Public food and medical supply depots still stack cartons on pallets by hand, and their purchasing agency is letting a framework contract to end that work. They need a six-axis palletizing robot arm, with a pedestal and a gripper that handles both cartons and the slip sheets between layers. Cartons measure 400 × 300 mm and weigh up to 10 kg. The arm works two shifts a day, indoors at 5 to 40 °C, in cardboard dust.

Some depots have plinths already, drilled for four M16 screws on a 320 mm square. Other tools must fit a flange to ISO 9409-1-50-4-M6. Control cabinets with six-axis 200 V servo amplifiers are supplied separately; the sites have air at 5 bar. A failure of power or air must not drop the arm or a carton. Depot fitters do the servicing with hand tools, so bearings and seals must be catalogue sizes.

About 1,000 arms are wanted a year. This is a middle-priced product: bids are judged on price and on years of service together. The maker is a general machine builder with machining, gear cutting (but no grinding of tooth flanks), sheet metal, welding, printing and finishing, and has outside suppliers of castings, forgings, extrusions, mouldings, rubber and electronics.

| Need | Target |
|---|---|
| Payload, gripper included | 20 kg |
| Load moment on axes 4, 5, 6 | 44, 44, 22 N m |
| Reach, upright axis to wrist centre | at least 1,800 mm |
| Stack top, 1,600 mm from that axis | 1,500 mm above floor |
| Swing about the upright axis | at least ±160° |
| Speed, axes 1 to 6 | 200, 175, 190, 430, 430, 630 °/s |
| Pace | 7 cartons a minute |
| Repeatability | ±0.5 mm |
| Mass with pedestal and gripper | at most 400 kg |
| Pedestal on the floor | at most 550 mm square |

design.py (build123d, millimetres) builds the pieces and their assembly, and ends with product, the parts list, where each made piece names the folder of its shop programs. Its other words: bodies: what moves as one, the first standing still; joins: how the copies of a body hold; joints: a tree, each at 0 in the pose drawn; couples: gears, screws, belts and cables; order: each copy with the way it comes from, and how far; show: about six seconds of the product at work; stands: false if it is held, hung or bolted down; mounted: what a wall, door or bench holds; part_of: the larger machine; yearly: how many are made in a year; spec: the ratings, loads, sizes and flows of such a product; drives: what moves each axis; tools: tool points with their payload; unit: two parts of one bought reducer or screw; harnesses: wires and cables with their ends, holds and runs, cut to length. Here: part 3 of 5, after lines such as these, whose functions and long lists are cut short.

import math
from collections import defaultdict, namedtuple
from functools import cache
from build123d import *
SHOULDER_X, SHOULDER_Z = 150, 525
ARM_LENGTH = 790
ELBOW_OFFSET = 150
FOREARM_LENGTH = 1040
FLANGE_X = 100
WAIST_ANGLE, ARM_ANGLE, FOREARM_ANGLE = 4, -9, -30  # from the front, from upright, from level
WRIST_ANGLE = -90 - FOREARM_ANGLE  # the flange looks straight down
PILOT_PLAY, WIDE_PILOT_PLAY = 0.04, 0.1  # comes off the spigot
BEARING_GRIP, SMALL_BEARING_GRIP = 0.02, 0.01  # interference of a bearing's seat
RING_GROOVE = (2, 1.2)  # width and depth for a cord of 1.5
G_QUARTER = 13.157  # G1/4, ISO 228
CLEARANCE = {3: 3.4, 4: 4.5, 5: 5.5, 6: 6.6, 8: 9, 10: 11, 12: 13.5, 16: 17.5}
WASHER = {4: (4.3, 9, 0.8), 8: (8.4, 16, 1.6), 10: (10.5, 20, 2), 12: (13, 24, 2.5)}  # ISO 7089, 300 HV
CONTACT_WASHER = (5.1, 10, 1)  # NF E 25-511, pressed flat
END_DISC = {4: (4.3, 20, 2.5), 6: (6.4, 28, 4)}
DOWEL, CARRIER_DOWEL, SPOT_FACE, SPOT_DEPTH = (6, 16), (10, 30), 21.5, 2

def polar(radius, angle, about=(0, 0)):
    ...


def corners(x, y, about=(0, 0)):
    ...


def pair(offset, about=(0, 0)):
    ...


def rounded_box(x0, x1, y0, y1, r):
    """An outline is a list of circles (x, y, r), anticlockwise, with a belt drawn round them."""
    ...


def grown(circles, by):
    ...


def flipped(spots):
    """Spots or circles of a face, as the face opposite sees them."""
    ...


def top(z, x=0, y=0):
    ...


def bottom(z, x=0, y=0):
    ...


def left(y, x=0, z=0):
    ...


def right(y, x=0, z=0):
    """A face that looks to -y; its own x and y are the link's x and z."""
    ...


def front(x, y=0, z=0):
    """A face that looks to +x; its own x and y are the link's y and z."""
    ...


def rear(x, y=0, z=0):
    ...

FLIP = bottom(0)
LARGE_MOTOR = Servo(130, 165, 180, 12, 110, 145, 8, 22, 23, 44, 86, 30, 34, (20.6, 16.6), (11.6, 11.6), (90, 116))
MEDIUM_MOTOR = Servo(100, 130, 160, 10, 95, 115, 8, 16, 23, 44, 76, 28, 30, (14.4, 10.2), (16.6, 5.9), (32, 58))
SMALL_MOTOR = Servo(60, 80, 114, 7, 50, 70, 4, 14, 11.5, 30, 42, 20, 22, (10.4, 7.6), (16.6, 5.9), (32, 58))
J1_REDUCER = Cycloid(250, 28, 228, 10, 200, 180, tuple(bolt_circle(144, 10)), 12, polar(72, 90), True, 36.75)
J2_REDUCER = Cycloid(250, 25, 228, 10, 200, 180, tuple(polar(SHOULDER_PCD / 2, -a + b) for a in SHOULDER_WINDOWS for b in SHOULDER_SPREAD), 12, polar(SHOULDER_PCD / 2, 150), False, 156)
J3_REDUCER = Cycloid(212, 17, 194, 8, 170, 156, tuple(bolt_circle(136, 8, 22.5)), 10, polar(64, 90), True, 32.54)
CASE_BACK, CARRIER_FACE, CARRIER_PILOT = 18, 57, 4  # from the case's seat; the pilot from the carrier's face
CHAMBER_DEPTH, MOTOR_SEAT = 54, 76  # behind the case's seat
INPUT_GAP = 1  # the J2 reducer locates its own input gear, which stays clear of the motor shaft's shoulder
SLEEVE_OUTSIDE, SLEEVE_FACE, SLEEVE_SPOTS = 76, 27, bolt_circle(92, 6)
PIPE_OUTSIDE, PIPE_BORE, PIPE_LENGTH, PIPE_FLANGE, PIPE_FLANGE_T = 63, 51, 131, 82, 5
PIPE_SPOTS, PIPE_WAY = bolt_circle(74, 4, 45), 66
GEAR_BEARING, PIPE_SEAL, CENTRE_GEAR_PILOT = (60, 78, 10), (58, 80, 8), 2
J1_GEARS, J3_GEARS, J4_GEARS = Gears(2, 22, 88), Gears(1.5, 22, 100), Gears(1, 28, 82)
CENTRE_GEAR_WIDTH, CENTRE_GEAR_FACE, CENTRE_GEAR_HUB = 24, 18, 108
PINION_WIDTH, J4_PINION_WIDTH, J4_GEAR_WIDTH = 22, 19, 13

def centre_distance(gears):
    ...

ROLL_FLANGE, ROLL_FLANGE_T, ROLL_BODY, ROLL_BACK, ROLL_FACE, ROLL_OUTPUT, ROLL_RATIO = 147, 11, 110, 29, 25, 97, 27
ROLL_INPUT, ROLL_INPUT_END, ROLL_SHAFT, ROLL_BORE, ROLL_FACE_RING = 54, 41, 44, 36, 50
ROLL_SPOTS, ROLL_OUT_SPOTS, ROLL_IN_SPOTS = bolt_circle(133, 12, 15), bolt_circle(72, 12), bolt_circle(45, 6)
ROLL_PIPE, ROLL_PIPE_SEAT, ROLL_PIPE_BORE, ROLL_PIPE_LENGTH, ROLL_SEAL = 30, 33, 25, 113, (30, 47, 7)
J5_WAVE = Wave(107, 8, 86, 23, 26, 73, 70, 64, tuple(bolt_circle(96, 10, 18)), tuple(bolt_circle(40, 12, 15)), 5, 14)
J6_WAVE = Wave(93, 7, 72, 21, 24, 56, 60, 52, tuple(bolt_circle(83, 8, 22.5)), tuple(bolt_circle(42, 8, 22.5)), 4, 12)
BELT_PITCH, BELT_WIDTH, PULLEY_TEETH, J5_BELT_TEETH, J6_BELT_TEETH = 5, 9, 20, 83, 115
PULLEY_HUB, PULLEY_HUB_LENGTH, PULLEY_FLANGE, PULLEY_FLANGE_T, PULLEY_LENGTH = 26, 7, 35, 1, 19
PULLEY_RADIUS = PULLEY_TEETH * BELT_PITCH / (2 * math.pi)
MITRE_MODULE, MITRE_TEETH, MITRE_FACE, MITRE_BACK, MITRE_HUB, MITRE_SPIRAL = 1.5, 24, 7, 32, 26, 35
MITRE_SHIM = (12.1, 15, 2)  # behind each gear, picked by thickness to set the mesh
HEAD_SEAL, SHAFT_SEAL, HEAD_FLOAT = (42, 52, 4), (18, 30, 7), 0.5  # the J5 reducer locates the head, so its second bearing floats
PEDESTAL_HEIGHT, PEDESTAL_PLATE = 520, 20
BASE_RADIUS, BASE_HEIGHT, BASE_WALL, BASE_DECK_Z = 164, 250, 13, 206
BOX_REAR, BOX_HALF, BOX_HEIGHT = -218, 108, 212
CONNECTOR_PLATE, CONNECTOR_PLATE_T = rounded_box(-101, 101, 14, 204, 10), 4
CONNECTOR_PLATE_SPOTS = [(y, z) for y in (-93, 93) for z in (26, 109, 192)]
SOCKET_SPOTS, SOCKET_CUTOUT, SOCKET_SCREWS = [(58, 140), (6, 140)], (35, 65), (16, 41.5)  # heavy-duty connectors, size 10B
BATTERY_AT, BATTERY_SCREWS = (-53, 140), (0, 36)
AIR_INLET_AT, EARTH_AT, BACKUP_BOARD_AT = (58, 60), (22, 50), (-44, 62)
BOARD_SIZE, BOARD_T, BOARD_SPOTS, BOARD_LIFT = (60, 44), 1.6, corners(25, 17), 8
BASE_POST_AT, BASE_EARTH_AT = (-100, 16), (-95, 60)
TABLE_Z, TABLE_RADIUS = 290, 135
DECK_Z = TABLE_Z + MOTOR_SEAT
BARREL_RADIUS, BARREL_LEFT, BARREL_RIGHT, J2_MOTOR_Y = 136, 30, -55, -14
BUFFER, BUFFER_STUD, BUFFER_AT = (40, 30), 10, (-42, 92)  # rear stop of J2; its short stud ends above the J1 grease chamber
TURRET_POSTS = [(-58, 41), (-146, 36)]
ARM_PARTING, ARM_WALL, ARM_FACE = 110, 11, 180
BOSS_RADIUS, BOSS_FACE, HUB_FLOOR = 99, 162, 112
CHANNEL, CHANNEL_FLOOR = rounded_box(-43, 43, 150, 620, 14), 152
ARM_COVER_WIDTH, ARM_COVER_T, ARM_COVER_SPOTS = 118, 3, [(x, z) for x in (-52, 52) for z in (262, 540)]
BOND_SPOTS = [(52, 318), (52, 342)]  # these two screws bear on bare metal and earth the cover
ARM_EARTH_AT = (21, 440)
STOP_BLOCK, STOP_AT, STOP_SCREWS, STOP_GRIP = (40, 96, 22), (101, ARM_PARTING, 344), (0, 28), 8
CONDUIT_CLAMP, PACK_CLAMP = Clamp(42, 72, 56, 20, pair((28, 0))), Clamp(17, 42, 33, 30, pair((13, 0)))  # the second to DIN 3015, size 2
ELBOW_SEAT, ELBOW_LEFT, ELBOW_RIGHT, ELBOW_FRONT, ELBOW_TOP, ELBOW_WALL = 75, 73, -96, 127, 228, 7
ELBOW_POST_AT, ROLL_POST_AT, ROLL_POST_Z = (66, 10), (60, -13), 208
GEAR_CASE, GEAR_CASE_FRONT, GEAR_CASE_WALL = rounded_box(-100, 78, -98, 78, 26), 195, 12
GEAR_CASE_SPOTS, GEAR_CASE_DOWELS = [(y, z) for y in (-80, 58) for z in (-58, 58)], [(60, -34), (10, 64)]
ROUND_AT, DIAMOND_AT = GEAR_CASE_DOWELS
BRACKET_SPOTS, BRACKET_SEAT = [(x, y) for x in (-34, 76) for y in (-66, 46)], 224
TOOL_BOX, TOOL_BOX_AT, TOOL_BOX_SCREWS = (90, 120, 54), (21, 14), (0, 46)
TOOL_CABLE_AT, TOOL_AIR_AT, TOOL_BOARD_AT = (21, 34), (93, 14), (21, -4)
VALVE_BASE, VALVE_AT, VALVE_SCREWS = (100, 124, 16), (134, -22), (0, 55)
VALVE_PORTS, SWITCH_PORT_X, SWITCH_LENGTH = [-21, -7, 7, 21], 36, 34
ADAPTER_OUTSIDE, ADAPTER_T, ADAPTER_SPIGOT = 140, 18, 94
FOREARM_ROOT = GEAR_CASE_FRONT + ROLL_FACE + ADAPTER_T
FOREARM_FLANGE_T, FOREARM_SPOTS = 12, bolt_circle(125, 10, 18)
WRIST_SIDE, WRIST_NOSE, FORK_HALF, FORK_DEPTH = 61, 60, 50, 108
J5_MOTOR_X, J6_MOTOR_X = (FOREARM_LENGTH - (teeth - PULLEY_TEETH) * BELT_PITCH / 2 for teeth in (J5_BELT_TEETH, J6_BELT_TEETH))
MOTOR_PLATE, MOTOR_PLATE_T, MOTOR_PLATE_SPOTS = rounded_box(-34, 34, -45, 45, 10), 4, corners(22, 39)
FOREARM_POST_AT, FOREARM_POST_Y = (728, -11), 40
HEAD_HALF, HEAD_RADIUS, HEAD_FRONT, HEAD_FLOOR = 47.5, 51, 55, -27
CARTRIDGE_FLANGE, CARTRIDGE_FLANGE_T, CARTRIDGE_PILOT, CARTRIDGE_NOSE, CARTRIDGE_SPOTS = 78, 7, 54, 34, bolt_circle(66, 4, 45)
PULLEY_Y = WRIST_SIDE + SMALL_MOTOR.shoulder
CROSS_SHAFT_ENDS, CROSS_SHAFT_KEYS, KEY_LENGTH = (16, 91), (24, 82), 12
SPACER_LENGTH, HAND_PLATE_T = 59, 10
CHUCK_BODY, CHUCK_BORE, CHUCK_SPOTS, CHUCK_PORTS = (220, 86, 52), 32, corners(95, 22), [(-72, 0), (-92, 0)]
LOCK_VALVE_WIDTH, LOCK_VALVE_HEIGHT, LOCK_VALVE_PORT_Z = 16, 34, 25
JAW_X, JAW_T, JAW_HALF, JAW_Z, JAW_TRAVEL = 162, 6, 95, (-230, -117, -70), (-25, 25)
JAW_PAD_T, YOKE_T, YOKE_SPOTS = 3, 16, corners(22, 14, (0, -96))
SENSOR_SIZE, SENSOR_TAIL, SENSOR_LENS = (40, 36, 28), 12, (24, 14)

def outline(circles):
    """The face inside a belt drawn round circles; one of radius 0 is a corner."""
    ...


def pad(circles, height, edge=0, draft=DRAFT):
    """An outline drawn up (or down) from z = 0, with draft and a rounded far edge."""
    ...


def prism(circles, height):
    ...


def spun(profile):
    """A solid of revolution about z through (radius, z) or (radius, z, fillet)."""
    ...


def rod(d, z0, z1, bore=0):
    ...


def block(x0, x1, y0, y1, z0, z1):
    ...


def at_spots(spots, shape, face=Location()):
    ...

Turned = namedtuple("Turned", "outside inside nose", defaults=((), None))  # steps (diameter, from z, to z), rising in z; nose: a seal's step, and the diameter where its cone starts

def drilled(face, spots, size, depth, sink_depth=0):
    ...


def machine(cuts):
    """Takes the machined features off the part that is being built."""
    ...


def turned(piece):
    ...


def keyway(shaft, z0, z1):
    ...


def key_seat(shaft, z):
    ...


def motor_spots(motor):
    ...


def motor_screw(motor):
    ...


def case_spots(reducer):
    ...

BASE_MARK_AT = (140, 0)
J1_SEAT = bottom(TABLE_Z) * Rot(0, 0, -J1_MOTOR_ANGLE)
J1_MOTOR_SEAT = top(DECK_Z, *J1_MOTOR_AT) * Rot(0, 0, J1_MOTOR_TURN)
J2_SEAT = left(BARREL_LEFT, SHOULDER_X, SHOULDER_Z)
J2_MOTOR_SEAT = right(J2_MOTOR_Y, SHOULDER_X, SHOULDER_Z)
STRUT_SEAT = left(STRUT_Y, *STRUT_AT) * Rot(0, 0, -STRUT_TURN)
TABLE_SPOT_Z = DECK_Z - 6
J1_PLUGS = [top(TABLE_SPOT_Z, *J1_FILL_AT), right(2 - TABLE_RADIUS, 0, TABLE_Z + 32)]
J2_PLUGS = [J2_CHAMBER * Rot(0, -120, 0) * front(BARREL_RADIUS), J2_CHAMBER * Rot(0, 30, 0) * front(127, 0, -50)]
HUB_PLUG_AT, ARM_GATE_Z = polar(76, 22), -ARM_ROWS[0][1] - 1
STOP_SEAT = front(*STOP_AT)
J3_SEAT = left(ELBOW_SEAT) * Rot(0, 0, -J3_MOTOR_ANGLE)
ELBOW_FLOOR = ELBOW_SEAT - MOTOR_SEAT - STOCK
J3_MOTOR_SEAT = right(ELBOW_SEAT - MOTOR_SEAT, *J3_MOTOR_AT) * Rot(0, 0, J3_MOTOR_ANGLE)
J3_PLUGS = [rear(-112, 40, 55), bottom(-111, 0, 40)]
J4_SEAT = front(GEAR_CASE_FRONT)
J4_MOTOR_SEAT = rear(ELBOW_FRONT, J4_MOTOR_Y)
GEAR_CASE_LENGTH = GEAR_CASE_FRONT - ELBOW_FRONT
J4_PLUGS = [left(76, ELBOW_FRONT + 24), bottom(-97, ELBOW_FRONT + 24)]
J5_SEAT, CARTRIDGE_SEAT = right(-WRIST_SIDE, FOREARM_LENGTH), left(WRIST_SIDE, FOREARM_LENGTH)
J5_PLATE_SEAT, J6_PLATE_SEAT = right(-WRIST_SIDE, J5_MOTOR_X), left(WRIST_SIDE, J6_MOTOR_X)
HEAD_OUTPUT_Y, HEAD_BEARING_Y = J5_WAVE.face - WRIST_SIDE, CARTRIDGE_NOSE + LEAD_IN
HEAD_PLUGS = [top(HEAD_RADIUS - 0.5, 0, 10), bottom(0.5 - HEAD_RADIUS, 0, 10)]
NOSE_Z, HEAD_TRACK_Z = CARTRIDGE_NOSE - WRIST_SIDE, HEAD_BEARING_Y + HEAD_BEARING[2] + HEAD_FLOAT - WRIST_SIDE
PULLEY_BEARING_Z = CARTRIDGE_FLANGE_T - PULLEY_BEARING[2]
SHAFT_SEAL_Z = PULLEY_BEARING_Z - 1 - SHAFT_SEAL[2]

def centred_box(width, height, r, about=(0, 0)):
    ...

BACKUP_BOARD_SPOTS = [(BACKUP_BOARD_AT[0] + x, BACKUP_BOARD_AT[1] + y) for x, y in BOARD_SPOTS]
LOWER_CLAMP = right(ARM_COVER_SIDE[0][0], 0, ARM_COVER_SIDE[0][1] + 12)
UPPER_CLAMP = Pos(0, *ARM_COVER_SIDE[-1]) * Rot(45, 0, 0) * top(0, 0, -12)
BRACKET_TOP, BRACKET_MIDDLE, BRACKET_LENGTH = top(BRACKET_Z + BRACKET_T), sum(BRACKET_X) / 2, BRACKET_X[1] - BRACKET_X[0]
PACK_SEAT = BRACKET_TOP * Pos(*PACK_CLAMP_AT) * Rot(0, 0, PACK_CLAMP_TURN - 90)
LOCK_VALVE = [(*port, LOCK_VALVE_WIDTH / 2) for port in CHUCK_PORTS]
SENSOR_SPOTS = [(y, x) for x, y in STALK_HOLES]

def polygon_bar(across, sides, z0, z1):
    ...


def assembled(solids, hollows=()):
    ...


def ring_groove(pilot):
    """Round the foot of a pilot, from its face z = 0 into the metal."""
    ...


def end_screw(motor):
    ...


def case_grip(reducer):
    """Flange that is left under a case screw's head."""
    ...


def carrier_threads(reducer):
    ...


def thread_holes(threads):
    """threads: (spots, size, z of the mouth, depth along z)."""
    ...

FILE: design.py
def make_reducer_carrier(reducer):
    d, sun = reducer.carrier - WIDE_PILOT_PLAY, SLEEVE_OUTSIDE if reducer.hollow else 40
    bore = [(sun + 0.2, 1 - CASE_BACK, 7.9), (sun + 9, 7.9, 20.1), (PIPE_OUTSIDE + 0.1 if reducer.hollow else 20, 20.1, CARRIER_FACE)]
    carrier = turned(Turned([(d, 1 - CASE_BACK, 3.9), (d - 13, 3.9, 30.1), (d, 30.1, CARRIER_FACE)], bore))
    holes = [*thread_holes(carrier_threads(reducer)), top(CARRIER_FACE, *reducer.dowel) * rod(CARRIER_DOWEL[0], -CARRIER_DOWEL[1] / 2, 0)]
    if reducer.hollow:
        return assembled([carrier], [bottom(CARRIER_FACE) * ring_groove(PIPE_OUTSIDE), *holes])
    return assembled([carrier, rod(22, CARRIER_FACE - 8, CARRIER_FACE - 2)], holes)  # a cap shuts its bore


SLEEVE_THREADS = [(SLEEVE_SPOTS, 5, -SLEEVE_FACE, 8)]


def make_sun_sleeve():
    outside = [(GEAR_BEARING[1] - BEARING_GRIP - PILOT_PLAY, -SLEEVE_FACE - CENTRE_GEAR_PILOT, -SLEEVE_FACE), (104, -SLEEVE_FACE, 8 - SLEEVE_FACE), (SLEEVE_OUTSIDE, 8 - SLEEVE_FACE, 8), (SLEEVE_OUTSIDE + 8, 8, 20)]
    return assembled([turned(Turned(outside, [(72, -SLEEVE_FACE - CENTRE_GEAR_PILOT, -SLEEVE_FACE), (64, -SLEEVE_FACE, 20)]))], thread_holes(SLEEVE_THREADS))


def make_input_gear():
    mouth = J2_MOTOR_Y + LARGE_MOTOR.shoulder + INPUT_GAP - BARREL_LEFT
    return assembled([turned(Turned([(40, mouth, 8), (48, 8, 20)]))], [rod(LARGE_MOTOR.shaft, mouth, 3), keyway(LARGE_MOTOR.shaft, mouth, 3)])


# ---------------------------------------------------------------- the wrist's reducers: the flange stands on z = 0, the output looks to +z
ROLL_OUT_THREADS, ROLL_IN_THREADS = [(ROLL_OUT_SPOTS, 5, ROLL_FACE, -9)], [(ROLL_IN_SPOTS, 4, -ROLL_INPUT_END, 8)]


def make_roll_housing():
    nose, bore = ROLL_FACE - 4, ROLL_OUTPUT + 0.1
    body = Turned([(ROLL_BODY - WIDE_PILOT_PLAY, -ROLL_BACK, 0), (ROLL_FLANGE, 0, ROLL_FLANGE_T), (ROLL_BODY, ROLL_FLANGE_T, nose)], [(bore, -ROLL_BACK, -14), (bore - 12, -14, 4), (bore, 4, nose)])
    return assembled([turned(body)], [ring_groove(ROLL_BODY - WIDE_PILOT_PLAY), at_spots(ROLL_SPOTS, rod(CLEARANCE[6], 0, ROLL_FLANGE_T))])


def make_roll_output():
    """The carrier."""
    d = ROLL_OUTPUT - PILOT_PLAY
    body = Turned([(d, 1 - ROLL_BACK, -14.1), (d - 13, -14.1, 4.1), (d, 4.1, ROLL_FACE)], [(ROLL_SHAFT + 0.1, 1 - ROLL_BACK, 7.9), (ROLL_SHAFT + 7, 7.9, 16.1), (ROLL_BORE, 16.1, ROLL_FACE)])
    return assembled([turned(body)], [bottom(ROLL_FACE) * ring_groove(ROLL_FACE_RING), *thread_holes(ROLL_OUT_THREADS)])


def make_roll_input():
    """The sun sleeve."""
    steps = [(ROLL_INPUT - PILOT_PLAY, -ROLL_INPUT_END, -ROLL_BACK - 0.5), (ROLL_SHAFT, -ROLL_BACK - 0.5, 8), (ROLL_SHAFT + 6, 8, 16)]
    return assembled([turned(Turned(steps, [(ROLL_BORE, -ROLL_INPUT_END, 16)]))], thread_holes(ROLL_IN_THREADS))


def wave_threads(wave):
    return [(wave.out_spots, wave.bolt, wave.flange_t + wave.face, -10)]


def make_wave_housing(wave):
    nose = wave.flange_t + wave.body_length
    body = Turned([(wave.spigot - PILOT_PLAY, -2, 0), (wave.flange, 0, wave.flange_t), (wave.body - PILOT_PLAY, wave.flange_t, nose)], [(wave.shaft + 3.1, -2, 5.9), (wave.cup + 1, 5.9, 17.9), (wave.output + 0.1, 17.9, nose)])
    return assembled([turned(body)], [ring_groove(wave.spigot - PILOT_PLAY), at_spots(wave.spots, rod(CLEARANCE[wave.bolt], 0, wave.flange_t))])


def make_wave_output(wave):
    body = Turned([(wave.cup + 0.5, 7, 18), (wave.output - PILOT_PLAY, 18, wave.flange_t + wave.face)])
    return assembled([turned(body)], [rod(wave.cup - 2, 7, 17), *thread_holes(wave_threads(wave))])


def make_wave_input(wave, collar, seat, key_z):
    """Wave generator and input shaft; the hub that drives it sits behind the collar."""
    with BuildPart() as shaft:
        add(turned(Turned([(wave.shaft, -collar - seat, -collar), (wave.shaft + 3, -collar, 6), (wave.cup - 2.5, 6, 15)])))
        machine([key_seat(wave.shaft, key_z)])
    return shaft.part


J5_INPUT = (PULLEY_Y - WRIST_SIDE - J5_WAVE.flange_t, CROSS_SHAFT_ENDS[1] - PULLEY_Y, WRIST_SIDE + J5_WAVE.flange_t - CROSS_SHAFT_KEYS[1])
J6_INPUT = (HEAD_FRONT - MITRE_BACK - MITRE_SHIM[2], MITRE_BACK + MITRE_SHIM[2] - CROSS_SHAFT_ENDS[0], CROSS_SHAFT_KEYS[0] - HEAD_FRONT)


# ---------------------------------------------------------------- belts, pulleys, mitre gears
BELT_LAND, BELT_BACK, BELT_TOOTH, BELT_TOOTH_HALF = 0.57, 1.17, 1.94, 1.6
PULLEY_SCREW_Z, MITRE_SCREW_Z = PULLEY_HUB_LENGTH / 2, MITRE_BACK - 5


def hub_hollows(shaft, length, screw_z):
    return [rod(shaft, 0, length), keyway(shaft, 0, length), left(0, 0, screw_z) * rod(4, 0, 20)]


def make_pulley():
    r, face = PULLEY_RADIUS - BELT_LAND, (PULLEY_HUB_LENGTH + PULLEY_FLANGE_T, PULLEY_LENGTH - PULLEY_FLANGE_T)
    with BuildPart() as pulley:
        with BuildSketch(Plane.XY.offset(face[0])):
            Circle(r)
            with PolarLocations(r, PULLEY_TEETH):
                Polygon((0.2, 1.8), (-2.16, 1), (-2.16, -1), (0.2, -1.8), align=None, mode=Mode.SUBTRACT)
        extrude(amount=face[1] - face[0])
        add([rod(PULLEY_HUB, 0, PULLEY_HUB_LENGTH), rod(PULLEY_FLANGE, PULLEY_HUB_LENGTH, face[0]), rod(PULLEY_FLANGE, face[1], PULLEY_LENGTH)])
        add(hub_hollows(SMALL_MOTOR.shaft, PULLEY_LENGTH, PULLEY_SCREW_Z), mode=Mode.SUBTRACT)
    return pulley.part


def make_belt(teeth):
    """Round two like pulleys, the first at the origin, the second toward +x."""
    span, wrap = (teeth - PULLEY_TEETH) * BELT_PITCH / 2, PULLEY_TEETH * BELT_PITCH / 2

    def along(s, r):
        lap, s = divmod(s, span + wrap)
        x, y = (s, r) if s < span else polar(r, 90 - 180 * (s - span) / wrap, (span, 0))
        return (span - x, -y) if lap else (x, y)

    land = PULLEY_RADIUS - BELT_LAND
    inside = [along((k * BELT_PITCH + u) % (teeth * BELT_PITCH), land - h) for k in range(teeth) for u, h in ((-BELT_TOOTH_HALF, 0), (0, BELT_TOOTH), (BELT_TOOTH_HALF, 0))]
    back = outline([(0, 0, PULLEY_RADIUS + BELT_BACK), (span, 0, PULLEY_RADIUS + BELT_BACK)]).outer_wire()
    return assembled([top(-BELT_WIDTH / 2) * Solid.extrude(Face(back, [Wire.make_polygon(inside)]), (0, 0, BELT_WIDTH))])


def make_mitre_gear(hand):
    """Spiral teeth, right hand 1 or left hand -1. The apex of its pitch cone is the origin; the heel of a tooth stands on +x."""
    m, r = MITRE_MODULE, MITRE_MODULE * MITRE_TEETH / 2
    toe, slope = 1 - MITRE_FACE / (r * math.sqrt(2)), math.sqrt(0.5)

    def heel(height, across=0):
        return Vector(r + height * slope, across, r - height * slope)

    flank = [(-1.5 * m, 1.0 * m), (-0.5 * m, 0.86 * m), (0, 0.73 * m), (m, 0.3 * m)]
    profile = [heel(h, -w) for h, w in flank] + [heel(h, w) for h, w in flank[::-1]]
    wind = hand * math.degrees(math.tan(math.radians(MITRE_SPIRAL)) / slope)
    shares = [toe + 0.01 + (0.98 - toe) * k / 3 for k in range(4)]
    tooth = Solid.make_loft([Rot(0, 0, wind * math.log(share)) * Wire.make_polygon([p * share for p in profile]) for share in shares])
    root, rim = heel(-1.25 * m), heel(-3 * m)
    body = spun([(0, rim.Z * toe), (rim.X * toe, rim.Z * toe), (root.X * toe, root.Z * toe), (root.X, root.Z), (rim.X, rim.Z), (MITRE_HUB / 2, rim.Z), (MITRE_HUB / 2, MITRE_BACK), (0, MITRE_BACK)])
    return assembled([body, [Rot(0, 0, 360 * k / MITRE_TEETH) * tooth for k in range(MITRE_TEETH)]], hub_hollows(J6_WAVE.shaft, MITRE_BACK, MITRE_SCREW_Z))


# ---------------------------------------------------------------- electrics
CLAMP_THREADS = [(CONDUIT_CLAMP.spots, 5, 0, 14)]


def make_clamp(clamp, inserts=()):
    """Its foot is z = 0 and its bore runs along y; it has inserts in the foot, or holes right through."""
    bore, wide, high, long, spots = clamp
    body = right(long / 2) * prism(rounded_box(-wide / 2, wide / 2, 0, high, 3), long)
    return assembled([body], [left(0, 0, high / 2) * rod(bore, -long, long), *(thread_holes(inserts) or at_spots(spots, rod(CLEARANCE[6], 0, high)))])


SOCKET_INSERT, SOCKET_HEIGHT, PEG_Y, PEG_Z = centred_box(34, 64, 2), 29, 22, (17, 38)

PLUG_GLAND, PLUG_GLAND_LENGTH = left(30, 0, 62), 36


def pegs(z):
    return at_spots(pair((PEG_Y, 0), (0, z)), rod(5, -25, 25), front(0))


def make_socket_housing():
    return assembled([prism(centred_box(43, 93, 4), 4), prism(centred_box(43, 73, 4), SOCKET_HEIGHT), pegs(PEG_Z[0])],
                     [prism(grown(SOCKET_INSERT, 0.1), SOCKET_HEIGHT), prism(grown(SOCKET_INSERT, 2.1), 2), at_spots(corners(*SOCKET_SCREWS), rod(CLEARANCE[3], 0, 4))])


def make_socket_insert():
    return assembled([top(-8) * prism(SOCKET_INSERT, SOCKET_HEIGHT + 14), prism(grown(SOCKET_INSERT, 2), 2)])


def make_locking_clip():
    """It reaches round the +y end of housing and hood, and hooks on their pegs."""
    low, high = PEG_Z[0] - 6, PEG_Z[1] + 6
    slots = [front(-30) * prism([(0, z, 2.5), (PEG_Y, z, 2.5)], 60) for z in PEG_Z]
    return assembled([top(low) * prism(rounded_box(-23, 23, 0, 40, 4), high - low)], [top(low) * prism(rounded_box(-21.5, 21.5, -9, 38.5, 2.5), high - low), block(-30, 30, -9, PEG_Y - 5, low, high), slots])


def make_plug_hood():
    """Side entry, toward +y."""
    gland = PLUG_GLAND * assembled([rod(26, 0, PLUG_GLAND_LENGTH), polygon_bar(30, 6, 7, 13), polygon_bar(30, 6, 19, 32)])
    return assembled([top(SOCKET_HEIGHT) * pad(centred_box(43, 73, 8), 62, 5, 1), gland, pegs(PEG_Z[1])], [top(SOCKET_HEIGHT) * prism(grown(SOCKET_INSERT, 0.1), 56)])


CELL_LENGTH, CELL_END_ROOM, CELL_CONTACT = 50.5, 1, 7  # IEC LR6, at its longest
CELLS, CONTACT_SPRING = [(left if k % 2 else right)(CELL_LENGTH / 2 * (-1) ** k, 14.6 * (k - 1.5), 9.7) for k in range(4)], (10.4, 11.8, 5)


def make_battery_case():
    """Each spring holds its cell against the plus contact; both end walls stand clear of the cells."""
    half = CELL_LENGTH / 2 + CELL_END_ROOM
    bay = block(-29.2, 29.2, -half, half, 2.4, 17) - [cell * rod(CELL_CONTACT, CELL_LENGTH, CELL_LENGTH + CELL_END_ROOM) for cell in CELLS]
    return assembled([prism(centred_box(66, 82, 4), 17), rod(13.8, -6, 0)], [bay, [cell * rod(12, -CONTACT_SPRING[2], 1) for cell in CELLS], at_spots(pair(BATTERY_SCREWS), rod(CLEARANCE[3], 0, 17))])


def make_battery_lid():
    return assembled([top(17) * pad(centred_box(66, 82, 4), 4, 2)], [at_spots(pair(BATTERY_SCREWS), rod(CLEARANCE[3], 17, 21))])


def make_bulkhead_union():
    return assembled([rod(14, -16, 19), polygon_bar(17, 6, -4, 0)], [rod(4, -16, 19)])


def make_nut(size, across, height):
    return assembled([polygon_bar(across, 6, 0, height)], [rod(size, 0, height)])


def in_box(spot):
    return spot[0] - TOOL_BOX_AT[0], spot[1] - TOOL_BOX_AT[1]


BOX_SPLIT, BOX_LID_SPOTS, BOX_ENTRIES = 42, corners(38, 53), [face(side * TOOL_BOX[0] / 2, 38, 28) for face, side in ((front, 1), (rear, -1))]
GLANDS = [(16, 6.6), (12, 3.3)]  # thread, and bore as tightened
BOX_BOARD_SPOTS = [(in_box(TOOL_BOARD_AT)[0] + x, in_box(TOOL_BOARD_AT)[1] + y) for x, y in BOARD_SPOTS]
BOX_THREADS = [(BOX_LID_SPOTS, 4, BOX_SPLIT, -12), (BOX_BOARD_SPOTS, 3, BOARD_LIFT, -6)]


def make_junction_box():
    wall = centred_box(*TOOL_BOX[:2], 7)
    with BuildPart() as box:
        add(prism(wall, BOX_SPLIT))
        add(top(3) * prism(grown(wall, -3), BOX_SPLIT), mode=Mode.SUBTRACT)
        add(at_spots(BOX_LID_SPOTS, rod(10, 0, BOX_SPLIT)) + at_spots(BOX_BOARD_SPOTS, rod(7, 0, BOARD_LIFT)))
        for holes in (*thread_holes(BOX_THREADS), at_spots(pair(TOOL_BOX_SCREWS), rod(CLEARANCE[4], 0, 3)), Pos(*in_box(TOOL_CABLE_AT)) * rod(18, 0, 3), [entry * rod(size, -4, 0) for entry, (size, _) in zip(BOX_ENTRIES, GLANDS)]):
            add(holes, mode=Mode.SUBTRACT)
    return box.part


def make_cable_gland(size, bore):
    return assembled([rod(size, -6, 0), polygon_bar(size + 3, 6, 0, 5), top(5) * pad([(0, 0, size / 2 + 1)], 15, 3)], [rod(bore, -6, 20)])


def make_junction_lid():
    wall, high = centred_box(*TOOL_BOX[:2], 7), TOOL_BOX[2] - BOX_SPLIT
    with BuildPart() as lid:
        add(top(BOX_SPLIT) * pad(wall, high, 3))
        add(top(BOX_SPLIT) * prism(grown(centred_box(*TOOL_BOX[:2], 28), -3), high - 3), mode=Mode.SUBTRACT)
        machine([drilled(top(TOOL_BOX[2]), BOX_LID_SPOTS, 4, high, 5)])
    return lid.part


SENSOR_THREADS, SENSOR_BACK = [(SENSOR_SPOTS, 4, 0, -10)], front(-SENSOR_TAIL, 0, -SENSOR_SIZE[2] / 2)


def make_sensor():
    """It lies under z = 0 and looks along +x."""
    return assembled([SENSOR_BACK * pad(centred_box(*SENSOR_SIZE[1:], 6), SENSOR_SIZE[0], 3, 0)], thread_holes(SENSOR_THREADS))


def make_sensor_lens():
    return assembled([SENSOR_BACK * top(SENSOR_SIZE[0]) * pad([(0, 0, SENSOR_LENS[0] / 2)], SENSOR_LENS[1], 2, 0)])


# ---------------------------------------------------------------- pneumatics
VALVE_ROWS, SWITCH_PORT = pair((0, 26)), left(VALVE_BASE[1] / 2, SWITCH_PORT_X, VALVE_BASE[2] / 2)


def make_valve_base():
    long, wide, high = VALVE_BASE
    valves = at_spots(VALVE_ROWS, top(high) * pad(rounded_box(-6, 34, -19, 19, 3), 22, 1, 0))
    ports = [front(long / 2, y, high / 2) * rod(4, -12, 0) for y in VALVE_PORTS] + [Pos(TOOL_AIR_AT[0] - VALVE_AT[0], TOOL_AIR_AT[1] - VALVE_AT[1]) * rod(4, 0, 12)]
    return assembled([prism(centred_box(long, wide, 3), high), valves], [ports, SWITCH_PORT * rod(5, -6, 0), at_spots(pair(VALVE_SCREWS), rod(CLEARANCE[4], 0, high))])


def make_valve_coil():
    return assembled([top(VALVE_BASE[2]) * pad(rounded_box(-44, -6, -17, 17, 4), 30, 3, 0)])


def make_valve_cap():
    return assembled([top(VALVE_BASE[2]) * pad(rounded_box(34, 49, -17, 17, 3), 22, 2, 0)])


def make_pressure_switch():
    return assembled([rod(5, -4, 0), polygon_bar(13, 6, 0, 7), top(7) * pad([(0, 0, 6.25)], SWITCH_LENGTH - 7, 2, 0)], [rod(2, -4, 5)])


HOSE_MOUTH, LOCK_VALVE_MOUTHS = left(20, 0, 17), [left(16, x, LOCK_VALVE_PORT_Z) for x, _ in CHUCK_PORTS]


def make_lock_valve():
    studs = at_spots(CHUCK_PORTS, rod(5, -4, 0)) + at_spots(CHUCK_PORTS, polygon_bar(10, 6, LOCK_VALVE_HEIGHT, LOCK_VALVE_HEIGHT + 4))
    return assembled([prism(LOCK_VALVE, LOCK_VALVE_HEIGHT), studs, [mouth * rod(10.5, -12, 0) for mouth in LOCK_VALVE_MOUTHS]],
                     [at_spots(CHUCK_PORTS, rod(2.5, -4, LOCK_VALVE_PORT_Z)), [mouth * rod(4, -18, 0) for mouth in LOCK_VALVE_MOUTHS]])


def make_hose_connector():
    body = [rod(5, -4, 0), polygon_bar(10, 6, 0, 4), top(4) * pad([(0, 0, 6)], 20, 2, 0), HOSE_MOUTH * rod(10.5, -20, -3), HOSE_MOUTH * rod(9, -3, 0)]
    return assembled(body, [rod(2.5, -4, 17), HOSE_MOUTH * rod(4, -22, 0)])


def make_suction_cup():
    lip = spun([(2, 8), (16, 8), (18, 20), (50, 38), (49, 40), (14, 25), (2, 25)])
    return assembled([rod(G_QUARTER, -9, 0), polygon_bar(22, 6, 0, 8), lip], [rod(6, -9, 30)])


CHUCK_THREADS = [(CHUCK_SPOTS, 6, 0, -12), (CHUCK_PORTS, 5, 0, -6)]
CHUCK_RODS = [(24, -21), (-6.5, -43)]  # piston rod and guide rod of the +x finger
CHUCK_Z = -SPACER_LENGTH - HAND_PLATE_T
FINGER_SPOTS = [(y, z - CHUCK_Z) for y, z in YOKE_SPOTS]


def make_chuck_body():
    long, wide, high = CHUCK_BODY
    bores = at_spots(CHUCK_RODS, rod(12.1, -long, long), front(0)) + at_spots(CHUCK_RODS[:1], rod(CHUCK_BORE + 0.1, JAW_TRAVEL[0] - 6, JAW_TRAVEL[1] + 6), front(0))
    return assembled([front(-long / 2, 0, -high / 2) * prism(centred_box(wide, high, 3), long)], [*bores, *(Rot(0, 0, 180) * bore for bore in bores), *thread_holes(CHUCK_THREADS)])


def make_chuck_finger():
    yoke = front(JAW_X - YOKE_T) * prism(rounded_box(-32, 32, -CHUCK_BODY[2], -4, 3), YOKE_T)
    rods = at_spots(CHUCK_RODS, rod(12, -60, JAW_X - YOKE_T), front(0)) + at_spots(CHUCK_RODS[:1], rod(CHUCK_BORE, -6, 6), front(0))
    return assembled([yoke, *rods], [at_spots(FINGER_SPOTS, rod(6, -14, 0), front(JAW_X))])


BASE = Pos(0, 0, PEDESTAL_HEIGHT) * Rot(0, 0, 180)
TURRET = BASE * Rot(0, 0, WAIST_ANGLE)
ARM = TURRET * Pos(SHOULDER_X, 0, SHOULDER_Z) * Rot(0, ARM_ANGLE, 0)
ELBOW_FRAME = ARM * Pos(0, 0, ARM_LENGTH) * Rot(0, -ARM_ANGLE - FOREARM_ANGLE, 0)
FOREARM = ELBOW_FRAME * Pos(0, 0, ELBOW_OFFSET)
HEAD = FOREARM * Pos(FOREARM_LENGTH, 0, 0) * Rot(0, -WRIST_ANGLE, 0)
HAND = Pos((HEAD * Pos(FLANGE_X, 0, 0)).position)
FLANGE = HAND * bottom(0)


def point(frame, x=0, y=0, z=0):
    return [round(v, 4) for v in (frame * Pos(x, y, z)).position]


def way(frame, x=0, y=0, z=1):
    return [round(v, 7) for v in ((frame * Pos(x, y, z)).position - frame.position).normalized()]


# ================================================================ assembly, in the order of the line
# Cap screws are class 12.9; they, the set screws and the tie posts go in with thread locker, which also seals the wrist's through holes.
# On A356, M12, M10 and M8 bear on hard washers and get 115, 65 and 32 N m; smaller screws are tightened as class 8.8.
# Screws on plastic have a polyamide patch in place of the locker, and get 0.4 N m; earth screws go in dry, on bare metal.
# Grease plugs go in with thread sealant; the J5 flanges and the connector plate lie on sealing compound. Compounds and grease are not drawn
PLACES, BODIES, JOINS, JOINTS, ORDER, LINE = defaultdict(list), defaultdict(list, base=[]), [], [], [], []


def copies(piece, body, *places):
    names = [f"{piece}-{len(PLACES[piece]) + k + 1}" for k in range(len(places))]
    PLACES[piece] += places
    BODIES[body] += names
    return names


def step(steps, names, side, travel=200):
    """side: a frame whose z is the way that they come from."""
    steps.append({"put": names, "from": way(side), "travel": travel} if steps else {"put": names})
    return names[0]


def fit(steps, piece, body, *places, side=None, travel=200):
    return step(steps, copies(piece, body, *places), side or places[0], travel)


def screw(steps, body, face, spots, size, length):
    return fit(steps, f"Screw M{size}x{length}", body, *at_spots(spots, Location(), face), travel=length + 10)


def screw_on_washers(steps, body, face, spots, size, length):
    fit(steps, f"Plain washer M{size}", body, *at_spots(spots, Location(), face), travel=length)
    screw(steps, body, face * top(WASHER[size][2]), spots, size, length)


def earth_screw(steps, body, face, length):
    """The screw, and the face that its ring terminal lies on."""
    fit(steps, "Contact washer", body, face, travel=20)
    return screw(steps, body, face * top(CONTACT_WASHER[2]), [(0, 0)], 5, length), face * top(CONTACT_WASHER[2])


def pressed(steps, piece, body, place, into, side=None):
    JOINS.append([fit(steps, piece, body, place, side=side, travel=40), into, "press"])


def clocking(spot, centre=(0, 0)):
    """The place of a diamond pin that clocks a part about the pilot or round dowel at centre."""
    return Pos(*spot) * Rot(0, 0, math.degrees(math.atan2(spot[1] - centre[1], spot[0] - centre[0])))


def dowelled(steps, piece, body, place, *pins):
    """A piece gets its diamond pins on the bench press; each is given by the face that its collar stands on."""
    bench = []
    name = fit(bench, piece, body, place)
    for pin in pins:
        pressed(bench, "Diamond pin", body, place * pin * top(-DOWEL[1] / 2), name)
    step(steps, built(piece.lower(), bench), place)


def moves(frame, *legs):
    return [[round(v * Vector(leg).length, 3) for v in way(frame, *leg)] for leg in legs]


def fit_from_aside(steps, piece, body, face, spots, lift):
    """Where something stands over their holes, they come in toward the middle of the face first."""
    for spot in spots:
        steps.append({"put": copies(piece, body, face * Pos(*spot)), "path": moves(face, (0, 0, lift), Vector(spot).normalized() * 150)})


def built(name, steps):
    ORDER.append({"group": name, "steps": steps})
    return [f"@{name}"]


def hinge(name, on, moves, frame, *span):
    JOINTS.append({"name": name, "type": "hinge", "on": on, "moves": moves, "at": point(frame), "axis": way(frame)} | ({"range": list(span)} if span else {}))


def bearing(steps, name, place, shaft_body, housing_body, side=None):
    rings = copies(f"{name} inner ring", shaft_body, place) + copies(f"{name} outer ring", housing_body, place)
    step(steps, rings, side or place, 60)
    return rings


def o_ring(steps, body, bore, face, side):
    """face: the mouth of its groove, which lies toward +z."""
    fit(steps, f"O-ring {bore}", body, face * top(RING_GROOVE[1] / 2), side=side, travel=60)


def servo(steps, axis, size, body, place, shaft):
    """shaft: the motor's place, turned as its key stands."""
    parts = [name for part in ("frame", "stator", "brake", "encoder") for name in copies(f"{size} motor {part}", body, place)]
    step(steps, parts + copies(f"{size} motor rotor", f"{axis} rotor", shaft), place * FLIP)
    hinge(f"{axis} motor", body, f"{axis} rotor", place)
    MOTORS[axis] = parts[0], place


def flanged_motor(steps, axis, size, motor, body, seat, shaft, pinion_width=0):
    """A motor gets its pinion on the bench, and goes into a grease chamber on an O-ring."""
    bench, rotor = [], f"{axis} rotor"
    servo(bench, axis, size, body, seat * FLIP, shaft)
    o_ring(bench, body, motor.pilot, seat, shaft)
    if pinion_width:
        end, size = motor.shoulder + pinion_width, end_screw(motor)
        fit(bench, f"{axis} pinion", rotor, shaft * top(motor.shoulder), travel=30)
        fit(bench, f"Washer M{size}", rotor, shaft * top(end), travel=10)
        screw(bench, rotor, shaft * top(end + END_DISC[size][2]), [(0, 0)], size, 16)
    step(steps, built(f"{axis} motor", bench), seat)
    screw(steps, body, seat * top(motor.flange), motor_spots(motor), motor.bolt, motor_screw(motor))


def cycloid(steps, axis, reducer, housing, body, link, seat, carrier):
    """A main reducer goes into its housing, a hollow one with its cable pipe and centre gear."""
    bench, gear = [], []
    sun = copies(f"{axis} reducer input", f"{axis} centre" if reducer.hollow else f"{axis} rotor", seat)
    step(bench, copies(f"{axis} reducer case", body, seat) + copies(f"{axis} reducer carrier", link, carrier) + sun, seat)
    pressed(bench, "Carrier dowel", link, carrier * top(CARRIER_FACE - CARRIER_DOWEL[1] / 2) * clocking(reducer.dowel), f"{axis} reducer carrier-1")
    fit(bench, f"O-ring {reducer.pilot + 4}", body, seat * top(1.2), side=seat * FLIP, travel=60)
    if reducer.hollow:
        o_ring(bench, link, PIPE_OUTSIDE, carrier * bottom(CARRIER_FACE), carrier)
        pipe = fit(bench, "Cable pipe", link, carrier * top(CARRIER_FACE))
        screw(bench, link, carrier * top(CARRIER_FACE + PIPE_FLANGE_T), PIPE_SPOTS, 4, 12)
        hub = seat * bottom(-SLEEVE_FACE)
        wheel = fit(gear, f"{axis} centre gear", f"{axis} centre", hub)
        for z in (CENTRE_GEAR_PILOT + GEAR_BEARING[2], CENTRE_GEAR_PILOT):
            inner, outer = bearing(gear, "Gear bearing", hub * top(z), link, f"{axis} centre", seat)
            JOINS.extend([[outer, wheel, "press"], [inner, pipe, "press"]])
        step(bench, built(f"{axis} centre gear", gear), hub, 60)  # pressed up to the pipe's shoulder by a sleeve that bears on the inner rings
        screw(bench, f"{axis} centre", hub * top(CENTRE_GEAR_WIDTH - 6), SLEEVE_SPOTS, 5, 25)
        hinge(f"{axis} centre gear", body, f"{axis} centre", seat)
        JOINS.append([fit(steps, "Pipe seal", body, seat * top(-CHAMBER_DEPTH - PIPE_SEAL[2])), housing, "press"])
    step(steps, built(f"{axis} reducer", bench), seat)
    screw(steps, body, seat * top(case_grip(reducer)), case_spots(reducer), reducer.bolt, case_grip(reducer) + 13)
    if reducer.hollow:
        pressed(steps, "Pipe bush", link, carrier * bottom(CARRIER_FACE - PIPE_LENGTH), pipe)


def meshed(seat, gears, depth, side=1):
    """The pinion's shaft beside a wheel, with a gap toward it."""
    return seat * top(-depth, side * centre_distance(gears)) * Rot(0, 0, 180 / gears.pinion)


def hub(steps, piece, body, place, shaft, screw_z, side=None):
    """A keyed hub and its set screw."""
    fit(steps, piece, body, place, side=side, travel=40)
    fit(steps, "Set screw", body, place * left(shaft / 2 + 6, 0, screw_z), travel=15)


def key(steps, piece, body, place):
    fit(steps, piece, body, place, side=place * front(0), travel=20)


def pulley(steps, body, place):
    hub(steps, "Pulley", body, place, SMALL_MOTOR.shaft, PULLEY_SCREW_Z)


def mitre_gear(steps, piece, body, apex):
    fit(steps, "Mitre shim", body, apex * top(MITRE_BACK), side=apex * FLIP, travel=30)
    key(steps, "Key", body, apex * top(CROSS_SHAFT_KEYS[0]))
    hub(steps, piece, body, apex, J6_WAVE.shaft, MITRE_SCREW_Z, apex * FLIP)


MOTORS = {}
ELBOW_ANGLE = ARM_ANGLE + FOREARM_ANGLE
hinge("J1", "base", "turret", TURRET, -185 - WAIST_ANGLE, 185 - WAIST_ANGLE)
hinge("J2", "turret", "arm", ARM * left(0), -100 - ARM_ANGLE, 160 - ARM_ANGLE)
# The controller keeps the forearm out of the shoulder, which leaves J3 some 330 degrees in one sweep
hinge("J3", "arm", "elbow", ELBOW_FRAME * right(0), -185 - ELBOW_ANGLE, 275 - ELBOW_ANGLE)
hinge("J4", "elbow", "forearm", FOREARM * J4_SEAT, -200, 200)
# The bare arm's range; with this gripper and its hose pack on, the controller keeps J5 within 90 degrees of straight
hinge("J5", "forearm", "head", HEAD * right(0), -180 - WRIST_ANGLE, 180 - WRIST_ANGLE)
hinge("J6", "head", "hand", FLANGE, -450, 450)

# ---------------------------------------------------------------- waist
fit(LINE, "Base", "base", BASE)
fit(LINE, "Long tie post", "base", BASE * bottom(BASE_DECK_Z) * Pos(*BASE_POST_AT))
screw(LINE, "base", BASE * top(BASE_HEIGHT), [BASE_MARK_AT], 12, 16)  # it guards the mastering fixture's thread
BASE_EARTH = earth_screw(LINE, "base", BASE * bottom(BASE_DECK_Z + SPOT_DEPTH) * Pos(*BASE_EARTH_AT), 10)
waist = []
fit(waist, "Turret", "turret", TURRET)
cycloid(waist, "J1", J1_REDUCER, "Turret-1", "turret", "base", TURRET * J1_SEAT, BASE * bottom(TABLE_Z))
pressed(waist, "Pipe bush", "base", BASE * bottom(TABLE_Z - CARRIER_FACE - PIPE_FLANGE_T), "Cable pipe-1")
step(LINE, built("waist", waist), BASE)
screw(LINE, "base", BASE * bottom(BASE_DECK_Z + 2), J1_REDUCER.out_spots, 12, 45)
flanged_motor(LINE, "J1", "Large", LARGE_MOTOR, "turret", TURRET * J1_MOTOR_SEAT, meshed(TURRET * J1_SEAT, J1_GEARS, MOTOR_SEAT), PINION_WIDTH)
fit(LINE, "Tie post", "turret", *at_spots(TURRET_POSTS, top(DECK_Z), TURRET))
fit(LINE, "Buffer", "turret", TURRET * top(TABLE_SPOT_Z, *BUFFER_AT))
for plug in J1_PLUGS + J2_PLUGS:
    fit(LINE, "Grease plug", "turret", TURRET * plug, travel=20)

# ---------------------------------------------------------------- shoulder
cycloid(LINE, "J2", J2_REDUCER, "Turret-1", "turret", "arm", TURRET * J2_SEAT, ARM * left(BARREL_LEFT))
flanged_motor(LINE, "J2", "Large", LARGE_MOTOR, "turret", TURRET * J2_MOTOR_SEAT, TURRET * J2_MOTOR_SEAT * FLIP)
fit(LINE, "Lower arm", "arm", ARM, side=ARM * left(0))
screw_on_washers(LINE, "arm", ARM * left(HUB_FLOOR - 2), J2_REDUCER.out_spots, 12, 45)  # 55 kN each, 180 MPa on the casting; friction alone carries 5300 N m
fit(LINE, "Stop block", "arm", ARM * STOP_SEAT, travel=40)  # it meets the base just past J2's forward limit
screw(LINE, "arm", ARM * STOP_SEAT * top(STOP_GRIP), pair(STOP_SCREWS), 8, 20)
ARM_EARTH = earth_screw(LINE, "arm", ARM * left(CHANNEL_FLOOR - SPOT_DEPTH, *ARM_EARTH_AT), 10)
fit(LINE, "Grease plug", "arm", ARM * left(BOSS_FACE) * Pos(*HUB_PLUG_AT), travel=20)  # the same plug, here only shutting a hole in the dry hub

# ---------------------------------------------------------------- elbow
elbow = []
fit(elbow, "Elbow housing", "elbow", ELBOW_FRAME)
cycloid(elbow, "J3", J3_REDUCER, "Elbow housing-1", "elbow", "arm", ELBOW_FRAME * J3_SEAT, ARM * left(ELBOW_SEAT, 0, ARM_LENGTH))
flanged_motor(elbow, "J3", "Medium", MEDIUM_MOTOR, "elbow", ELBOW_FRAME * J3_MOTOR_SEAT, meshed(ELBOW_FRAME * J3_SEAT, J3_GEARS, MOTOR_SEAT), PINION_WIDTH)
fit(elbow, "Tie post", "elbow", ELBOW_FRAME * right(ELBOW_FLOOR, *ELBOW_POST_AT))
elbow.append({"put": copies("Tie post", "elbow", ELBOW_FRAME * bottom(ROLL_POST_Z, *ROLL_POST_AT)), "path": moves(ELBOW_FRAME, (0, 0, -14), (0, -150, 0))})
for plug in J3_PLUGS:
    fit(elbow, "Grease plug", "elbow", ELBOW_FRAME * plug, travel=20)
DOWEL_FEET = FOREARM * front(ELBOW_FRONT - DOWEL[1] / 2)
dowels = copies("Dowel", "elbow", DOWEL_FEET * Pos(*ROUND_AT)) + copies("Diamond pin", "elbow", DOWEL_FEET * clocking(DIAMOND_AT, ROUND_AT))
grommets = copies("Grommet", "elbow", *at_spots([TOOL_CABLE_AT, TOOL_AIR_AT], Location(), ELBOW_FRAME * top(BRACKET_SEAT)))
step(elbow, dowels, FOREARM * J4_SEAT, 20)
step(elbow, grommets, ELBOW_FRAME, 20)
JOINS += [[name, "Elbow housing-1", "press"] for name in dowels + grommets]  # dowels are m6 in H7, drawn at their nominal size
step(LINE, built("elbow", elbow), ARM * right(0))
screw_on_washers(LINE, "arm", ARM * left(ARM_FACE - 14, 0, ARM_LENGTH), J3_REDUCER.out_spots, 10, 55)
JOINS.append([fit(LINE, "Conduit bush", "arm", ARM * left(ELBOW_SEAT + CARRIER_FACE + PIPE_FLANGE_T, 0, ARM_LENGTH), travel=80), "Cable pipe-2", "press"])

# ---------------------------------------------------------------- forearm roll
ROLL, roll, unit, adapter = FOREARM * J4_SEAT, [], [], []
step(unit, copies("J4 reducer housing", "elbow", ROLL) + copies("J4 reducer output", "forearm", ROLL) + copies("J4 reducer input", "J4 input", ROLL), ROLL)
hinge("J4 input", "elbow", "J4 input", ROLL)
o_ring(unit, "elbow", ROLL_BODY, ROLL, ROLL * FLIP)
o_ring(unit, "forearm", ROLL_FACE_RING, ROLL * bottom(ROLL_FACE), ROLL)
fit(unit, "J4 gear", "J4 input", ROLL * bottom(3 - ROLL_INPUT_END), travel=20)
screw(unit, "J4 input", ROLL * bottom(3 - ROLL_INPUT_END - J4_GEAR_WIDTH), ROLL_IN_SPOTS, 4, 16)
fit(roll, "J4 gear case", "elbow", FOREARM)
JOINS.append([fit(roll, "J4 seal", "elbow", FOREARM * front(ELBOW_FRONT + GEAR_CASE_WALL - ROLL_SEAL[2])), "J4 gear case-1", "press"])
step(roll, built("J4 reducer", unit), ROLL)
screw(roll, "elbow", ROLL * top(ROLL_FLANGE_T), ROLL_SPOTS, 6, 25)
flanged_motor(roll, "J4", "Small", SMALL_MOTOR, "elbow", FOREARM * J4_MOTOR_SEAT, meshed(ROLL, J4_GEARS, GEAR_CASE_LENGTH, -1), J4_PINION_WIDTH)
for plug in J4_PLUGS:
    fit(roll, "Grease plug", "elbow", FOREARM * plug, travel=20)
step(LINE, built("J4 drive", roll), ROLL)
screw_on_washers(LINE, "elbow", ROLL * top(-12), GEAR_CASE_SPOTS, 8, 80)
fit(adapter, "Forearm adapter", "forearm", ROLL * top(ROLL_FACE))
ROLL_PIPE_MOUTH = ROLL * top(ROLL_FACE + ADAPTER_T + 3)
JOINS.append([fit(adapter, "J4 pipe", "forearm", ROLL_PIPE_MOUTH), "Forearm adapter-1", "press"])
step(LINE, built("adapter", adapter), ROLL)
screw(LINE, "forearm", ROLL * top(ROLL_FACE + ADAPTER_T - 5), ROLL_OUT_SPOTS, 5, 20)
pressed(LINE, "J4 pipe bush", "forearm", ROLL_PIPE_MOUTH, "J4 pipe-1")
LINE.append({"put": copies("J4 pipe bush", "forearm", ROLL_PIPE_MOUTH * bottom(-ROLL_PIPE_LENGTH)), "path": moves(FOREARM, (-36, 0, 0), (0, 0, -52), (0, -150, 0))})
JOINS.append(["J4 pipe bush-2", "J4 pipe-1", "press"])

# ---------------------------------------------------------------- wrist
PITCH_UNIT, CROSS, TWIST_UNIT = FOREARM * left(-WRIST_SIDE - J5_WAVE.flange_t, FOREARM_LENGTH), HEAD * left(0), HEAD * front(HEAD_FRONT)
PITCH_SHAFT, TWIST_SHAFT, CARTRIDGE_PLACE = PITCH_UNIT * Rot(0, 0, 180 / PULLEY_TEETH), TWIST_UNIT * Rot(0, 0, 180 / MITRE_TEETH), FOREARM * CARTRIDGE_SEAT
CROSS_SHAFT_PLACE = CROSS * Rot(0, 0, -360 / MITRE_TEETH)  # turned so that both its gear and its pulley are in mesh
wrist, pitch, cross, twist = [], [], [], []
fit(wrist, "Forearm", "forearm", FOREARM)
post = FOREARM * right(FOREARM_POST_Y, *FOREARM_POST_AT)
wrist.append({"put": copies("Tie post", "forearm", post), "path": moves(FOREARM, (0, -10, 0), (J6_MOTOR_X - FOREARM_POST_AT[0], 0, 0), (0, 150, 0))})
fit(wrist, "Wrist head", "head", HEAD, side=ROLL)
step(pitch, copies("J5 reducer housing", "forearm", PITCH_UNIT) + copies("J5 reducer output", "head", CROSS * top(-WRIST_SIDE - J5_WAVE.flange_t)) + copies("J5 reducer input", "J5 input", PITCH_SHAFT), CROSS)
hinge("J5 input", "forearm", "J5 input", PITCH_UNIT * FLIP)
key(pitch, "Pulley key", "J5 input", PITCH_SHAFT * top(J5_INPUT[2]))
pulley(pitch, "J5 input", PITCH_SHAFT * bottom(-J5_INPUT[0]))
step(wrist, built("J5 reducer", pitch), CROSS * FLIP)
screw(wrist, "forearm", PITCH_UNIT * FLIP, J5_WAVE.spots, J5_WAVE.bolt, 16)
screw(wrist, "head", CROSS * top(HEAD_FLOOR), J5_WAVE.out_spots, J5_WAVE.bolt, 16)
_, outer = bearing(wrist, "Head bearing", CROSS * top(HEAD_BEARING_Y), "forearm", "head")
JOINS.append([outer, "Wrist head-1", "press"])
pressed(wrist, "Head seal", "head", CROSS * bottom(HEAD_HALF), "Wrist head-1", CROSS)
fit(cross, "Cartridge", "forearm", CARTRIDGE_PLACE)
first = bearing(cross, "Shaft bearing", CARTRIDGE_PLACE * top(NOSE_Z), "cross shaft", "forearm", CROSS * FLIP)
pressed(cross, "Shaft seal", "forearm", CARTRIDGE_PLACE * bottom(SHAFT_SEAL_Z + SHAFT_SEAL[2]), "Cartridge-1", CROSS)
fit(cross, "Cross shaft", "cross shaft", CROSS_SHAFT_PLACE, travel=80)
for inner, outer in (first, bearing(cross, "Pulley bearing", CARTRIDGE_PLACE * top(PULLEY_BEARING_Z), "cross shaft", "forearm")):
    JOINS += [[inner, "Cross shaft-1", "press"], [outer, "Cartridge-1", "press"]]
hinge("cross shaft", "head", "cross shaft", CROSS)  # it runs in the forearm's cartridge, but its angle counts from the head, as the mitre gears see it
mitre_gear(cross, "Mitre gear", "cross shaft", CROSS_SHAFT_PLACE)
key(cross, "Pulley key", "cross shaft", CROSS_SHAFT_PLACE * top(CROSS_SHAFT_KEYS[1]))
pulley(cross, "cross shaft", CROSS_SHAFT_PLACE * top(PULLEY_Y))
step(wrist, built("cross shaft", cross), CROSS)
screw(wrist, "forearm", CARTRIDGE_PLACE * top(CARTRIDGE_FLANGE_T), CARTRIDGE_SPOTS, 4, 16)
step(twist, copies("J6 reducer housing", "head", TWIST_UNIT) + copies("J6 reducer output", "hand", FLANGE * top(HEAD_FRONT - FLANGE_X)) + copies("J6 reducer input", "J6 input", TWIST_SHAFT), FLANGE)
hinge("J6 input", "head", "J6 input", TWIST_UNIT)
o_ring(twist, "head", J6_WAVE.spigot, TWIST_UNIT, HAND)
mitre_gear(twist, "Left-hand mitre gear", "J6 input", TWIST_SHAFT * top(-HEAD_FRONT))
wrist.append({"put": built("J6 reducer", twist), "path": moves(FLANGE, (0, 0, 4), (0, 0, 100)), "lead": -200, "at": point(TWIST_UNIT)})  # it is turned 7 degrees as the spiral teeth slide into mesh
screw(wrist, "head", TWIST_UNIT * top(J6_WAVE.flange_t), J6_WAVE.spots, J6_WAVE.bolt, 16)
for plug in HEAD_PLUGS:  # the mitre gears run in a bath of semi-fluid grease
    fit(wrist, "Grease plug", "head", HEAD * plug, travel=20)
fit(wrist, "Tool flange", "hand", FLANGE)
screw(wrist, "hand", FLANGE * top(-6), J6_WAVE.out_spots, J6_WAVE.bolt, 16)

for axis, seat in (("J5", FOREARM * J5_PLATE_SEAT), ("J6", FOREARM * J6_PLATE_SEAT)):
    bench = []
    servo(bench, axis, "Small", "forearm", seat, seat)
    fit(bench, "Motor plate", "forearm", seat, travel=40)
    screw(bench, "forearm", seat * bottom(-SMALL_MOTOR.flange), motor_spots(SMALL_MOTOR), 4, 12)
    pulley(bench, f"{axis} rotor", seat * top(SMALL_MOTOR.shoulder))
    step(wrist, built(f"{axis} motor", bench), seat)
    wrist.append({"put": copies(f"{axis} belt", "forearm", seat * top(SMALL_MOTOR.shoulder + (PULLEY_HUB_LENGTH + PULLEY_LENGTH) / 2)), "in_place": "wound"})
    screw(wrist, "forearm", seat * top(MOTOR_PLATE_T), MOTOR_PLATE_SPOTS, 4, 12)
step(LINE, built("forearm", wrist), ROLL)
fit_from_aside(LINE, "Screw M6x25", "forearm", FOREARM * front(FOREARM_ROOT + FOREARM_FLANGE_T), FOREARM_SPOTS, 30)

# ---------------------------------------------------------------- tool services on the elbow
BOX_PLACE, VALVES, STRUT_CLAMP = ELBOW_FRAME * BRACKET_TOP * Pos(*TOOL_BOX_AT), ELBOW_FRAME * BRACKET_TOP * Pos(*VALVE_AT), TURRET * STRUT_SEAT
fit(LINE, "Spacer sleeve", "elbow", *at_spots(BRACKET_SPOTS, Location(), ELBOW_FRAME * top(BRACKET_SEAT)), travel=30)
fit(LINE, "Valve bracket", "elbow", ELBOW_FRAME)
screw(LINE, "elbow", ELBOW_FRAME * BRACKET_TOP, BRACKET_SPOTS, 6, 35)
valve_rows = at_spots(VALVE_ROWS, Location(), VALVES)
step(LINE, copies("Valve terminal", "elbow", VALVES) + copies("Valve coil", "elbow", *valve_rows) + copies("Valve cap", "elbow", *valve_rows), VALVES)
screw(LINE, "elbow", VALVES * top(VALVE_BASE[2]), pair(VALVE_SCREWS), 4, 20)
fit(LINE, "Pressure switch", "elbow", VALVES * SWITCH_PORT, travel=20)
fit(LINE, "Junction box", "elbow", BOX_PLACE)
screw(LINE, "elbow", BOX_PLACE * top(3), pair(TOOL_BOX_SCREWS), 4, 8)
for piece, entry in zip(("Cable gland", "Switch gland"), BOX_ENTRIES):
    fit(LINE, piece, "elbow", BOX_PLACE * entry, travel=20)
fit(LINE, "Hose clamp", "elbow", ELBOW_FRAME * PACK_SEAT, travel=40)
screw(LINE, "elbow", ELBOW_FRAME * PACK_SEAT * top(PACK_CLAMP.high), PACK_CLAMP.spots, 6, 40)
fit(LINE, "Tool board", "elbow", ELBOW_FRAME * BRACKET_TOP * top(BOARD_LIFT, *TOOL_BOARD_AT))
screw(LINE, "elbow", BOX_PLACE * top(BOARD_LIFT + BOARD_T), BOX_BOARD_SPOTS, 3, 6)
fit(LINE, "Turret clamp", "turret", STRUT_CLAMP)
screw(LINE, "turret", STRUT_CLAMP * top(CONDUIT_CLAMP.high), CONDUIT_CLAMP.spots, 6, CONDUIT_CLAMP.high + 9)

# ---------------------------------------------------------------- connector plate and covers, over the harness
PANEL, panel, cover = BASE * front(BOX_REAR - CONNECTOR_PLATE_T), [], []
PANEL_INSIDE, SOCKETS, BATTERY = PANEL * top(CONNECTOR_PLATE_T), at_spots(SOCKET_SPOTS, FLIP, PANEL), PANEL * bottom(0, *BATTERY_AT)
fit(panel, "Connector plate", "base", PANEL)
for socket in SOCKETS:
    fit(panel, "Socket insert", "base", socket, travel=30)
    fit(panel, "Socket housing", "base", socket, travel=60)
    screw(panel, "base", socket * top(4), corners(*SOCKET_SCREWS), 3, 8)
fit(panel, "Air inlet", "base", PANEL * Pos(*AIR_INLET_AT), side=BATTERY, travel=30)
fit(panel, "Air inlet nut", "base", PANEL_INSIDE * Pos(*AIR_INLET_AT), travel=30)
fit(panel, "Battery case", "base", BATTERY, travel=20)
for cell in CELLS:
    panel.append({"put": copies("Contact spring", "base", BATTERY * cell * FLIP), "path": moves(BATTERY * cell, (0, 0, 8)) + moves(BATTERY, (0, 0, 30))})
    fit(panel, "Cell", "base", BATTERY * cell, side=BATTERY, travel=30)
fit(panel, "Battery lid", "base", BATTERY, travel=20)
screw(panel, "base", BATTERY * top(21), pair(BATTERY_SCREWS), 3, 25)
fit(panel, "Standoff", "base", *at_spots(BACKUP_BOARD_SPOTS, Location(), PANEL_INSIDE), travel=20)
fit(panel, "Backup board", "base", PANEL_INSIDE * top(BOARD_LIFT, *BACKUP_BOARD_AT), travel=20)
screw(panel, "base", PANEL_INSIDE * top(BOARD_LIFT + BOARD_T), BACKUP_BOARD_SPOTS, 3, 6)
PANEL_EARTH = earth_screw(panel, "base", PANEL_INSIDE * Pos(*EARTH_AT), 12)
fit(panel, "Earth nut", "base", PANEL * bottom(0, *EARTH_AT), travel=20)
step(LINE, built("connector plate", panel), PANEL * FLIP)
screw(LINE, "base", PANEL * FLIP, flipped(CONNECTOR_PLATE_SPOTS), 5, 12)
fit(cover, "Arm cover", "arm", ARM)
for seat in (ARM * LOWER_CLAMP, ARM * UPPER_CLAMP):
    fit(cover, "Arm clamp", "arm", seat, travel=20)
    screw(cover, "arm", seat * bottom(-ARM_COVER_T), CONDUIT_CLAMP.spots, 5, 12)
step(LINE, built("arm cover", cover), ARM * left(0))
screw(LINE, "arm", ARM * left(ARM_FACE + ARM_COVER_T), flipped(ARM_COVER_SPOTS), 6, 12)
screw(LINE, "arm", ARM * left(ARM_FACE + ARM_COVER_T), flipped(BOND_SPOTS), 4, 12)
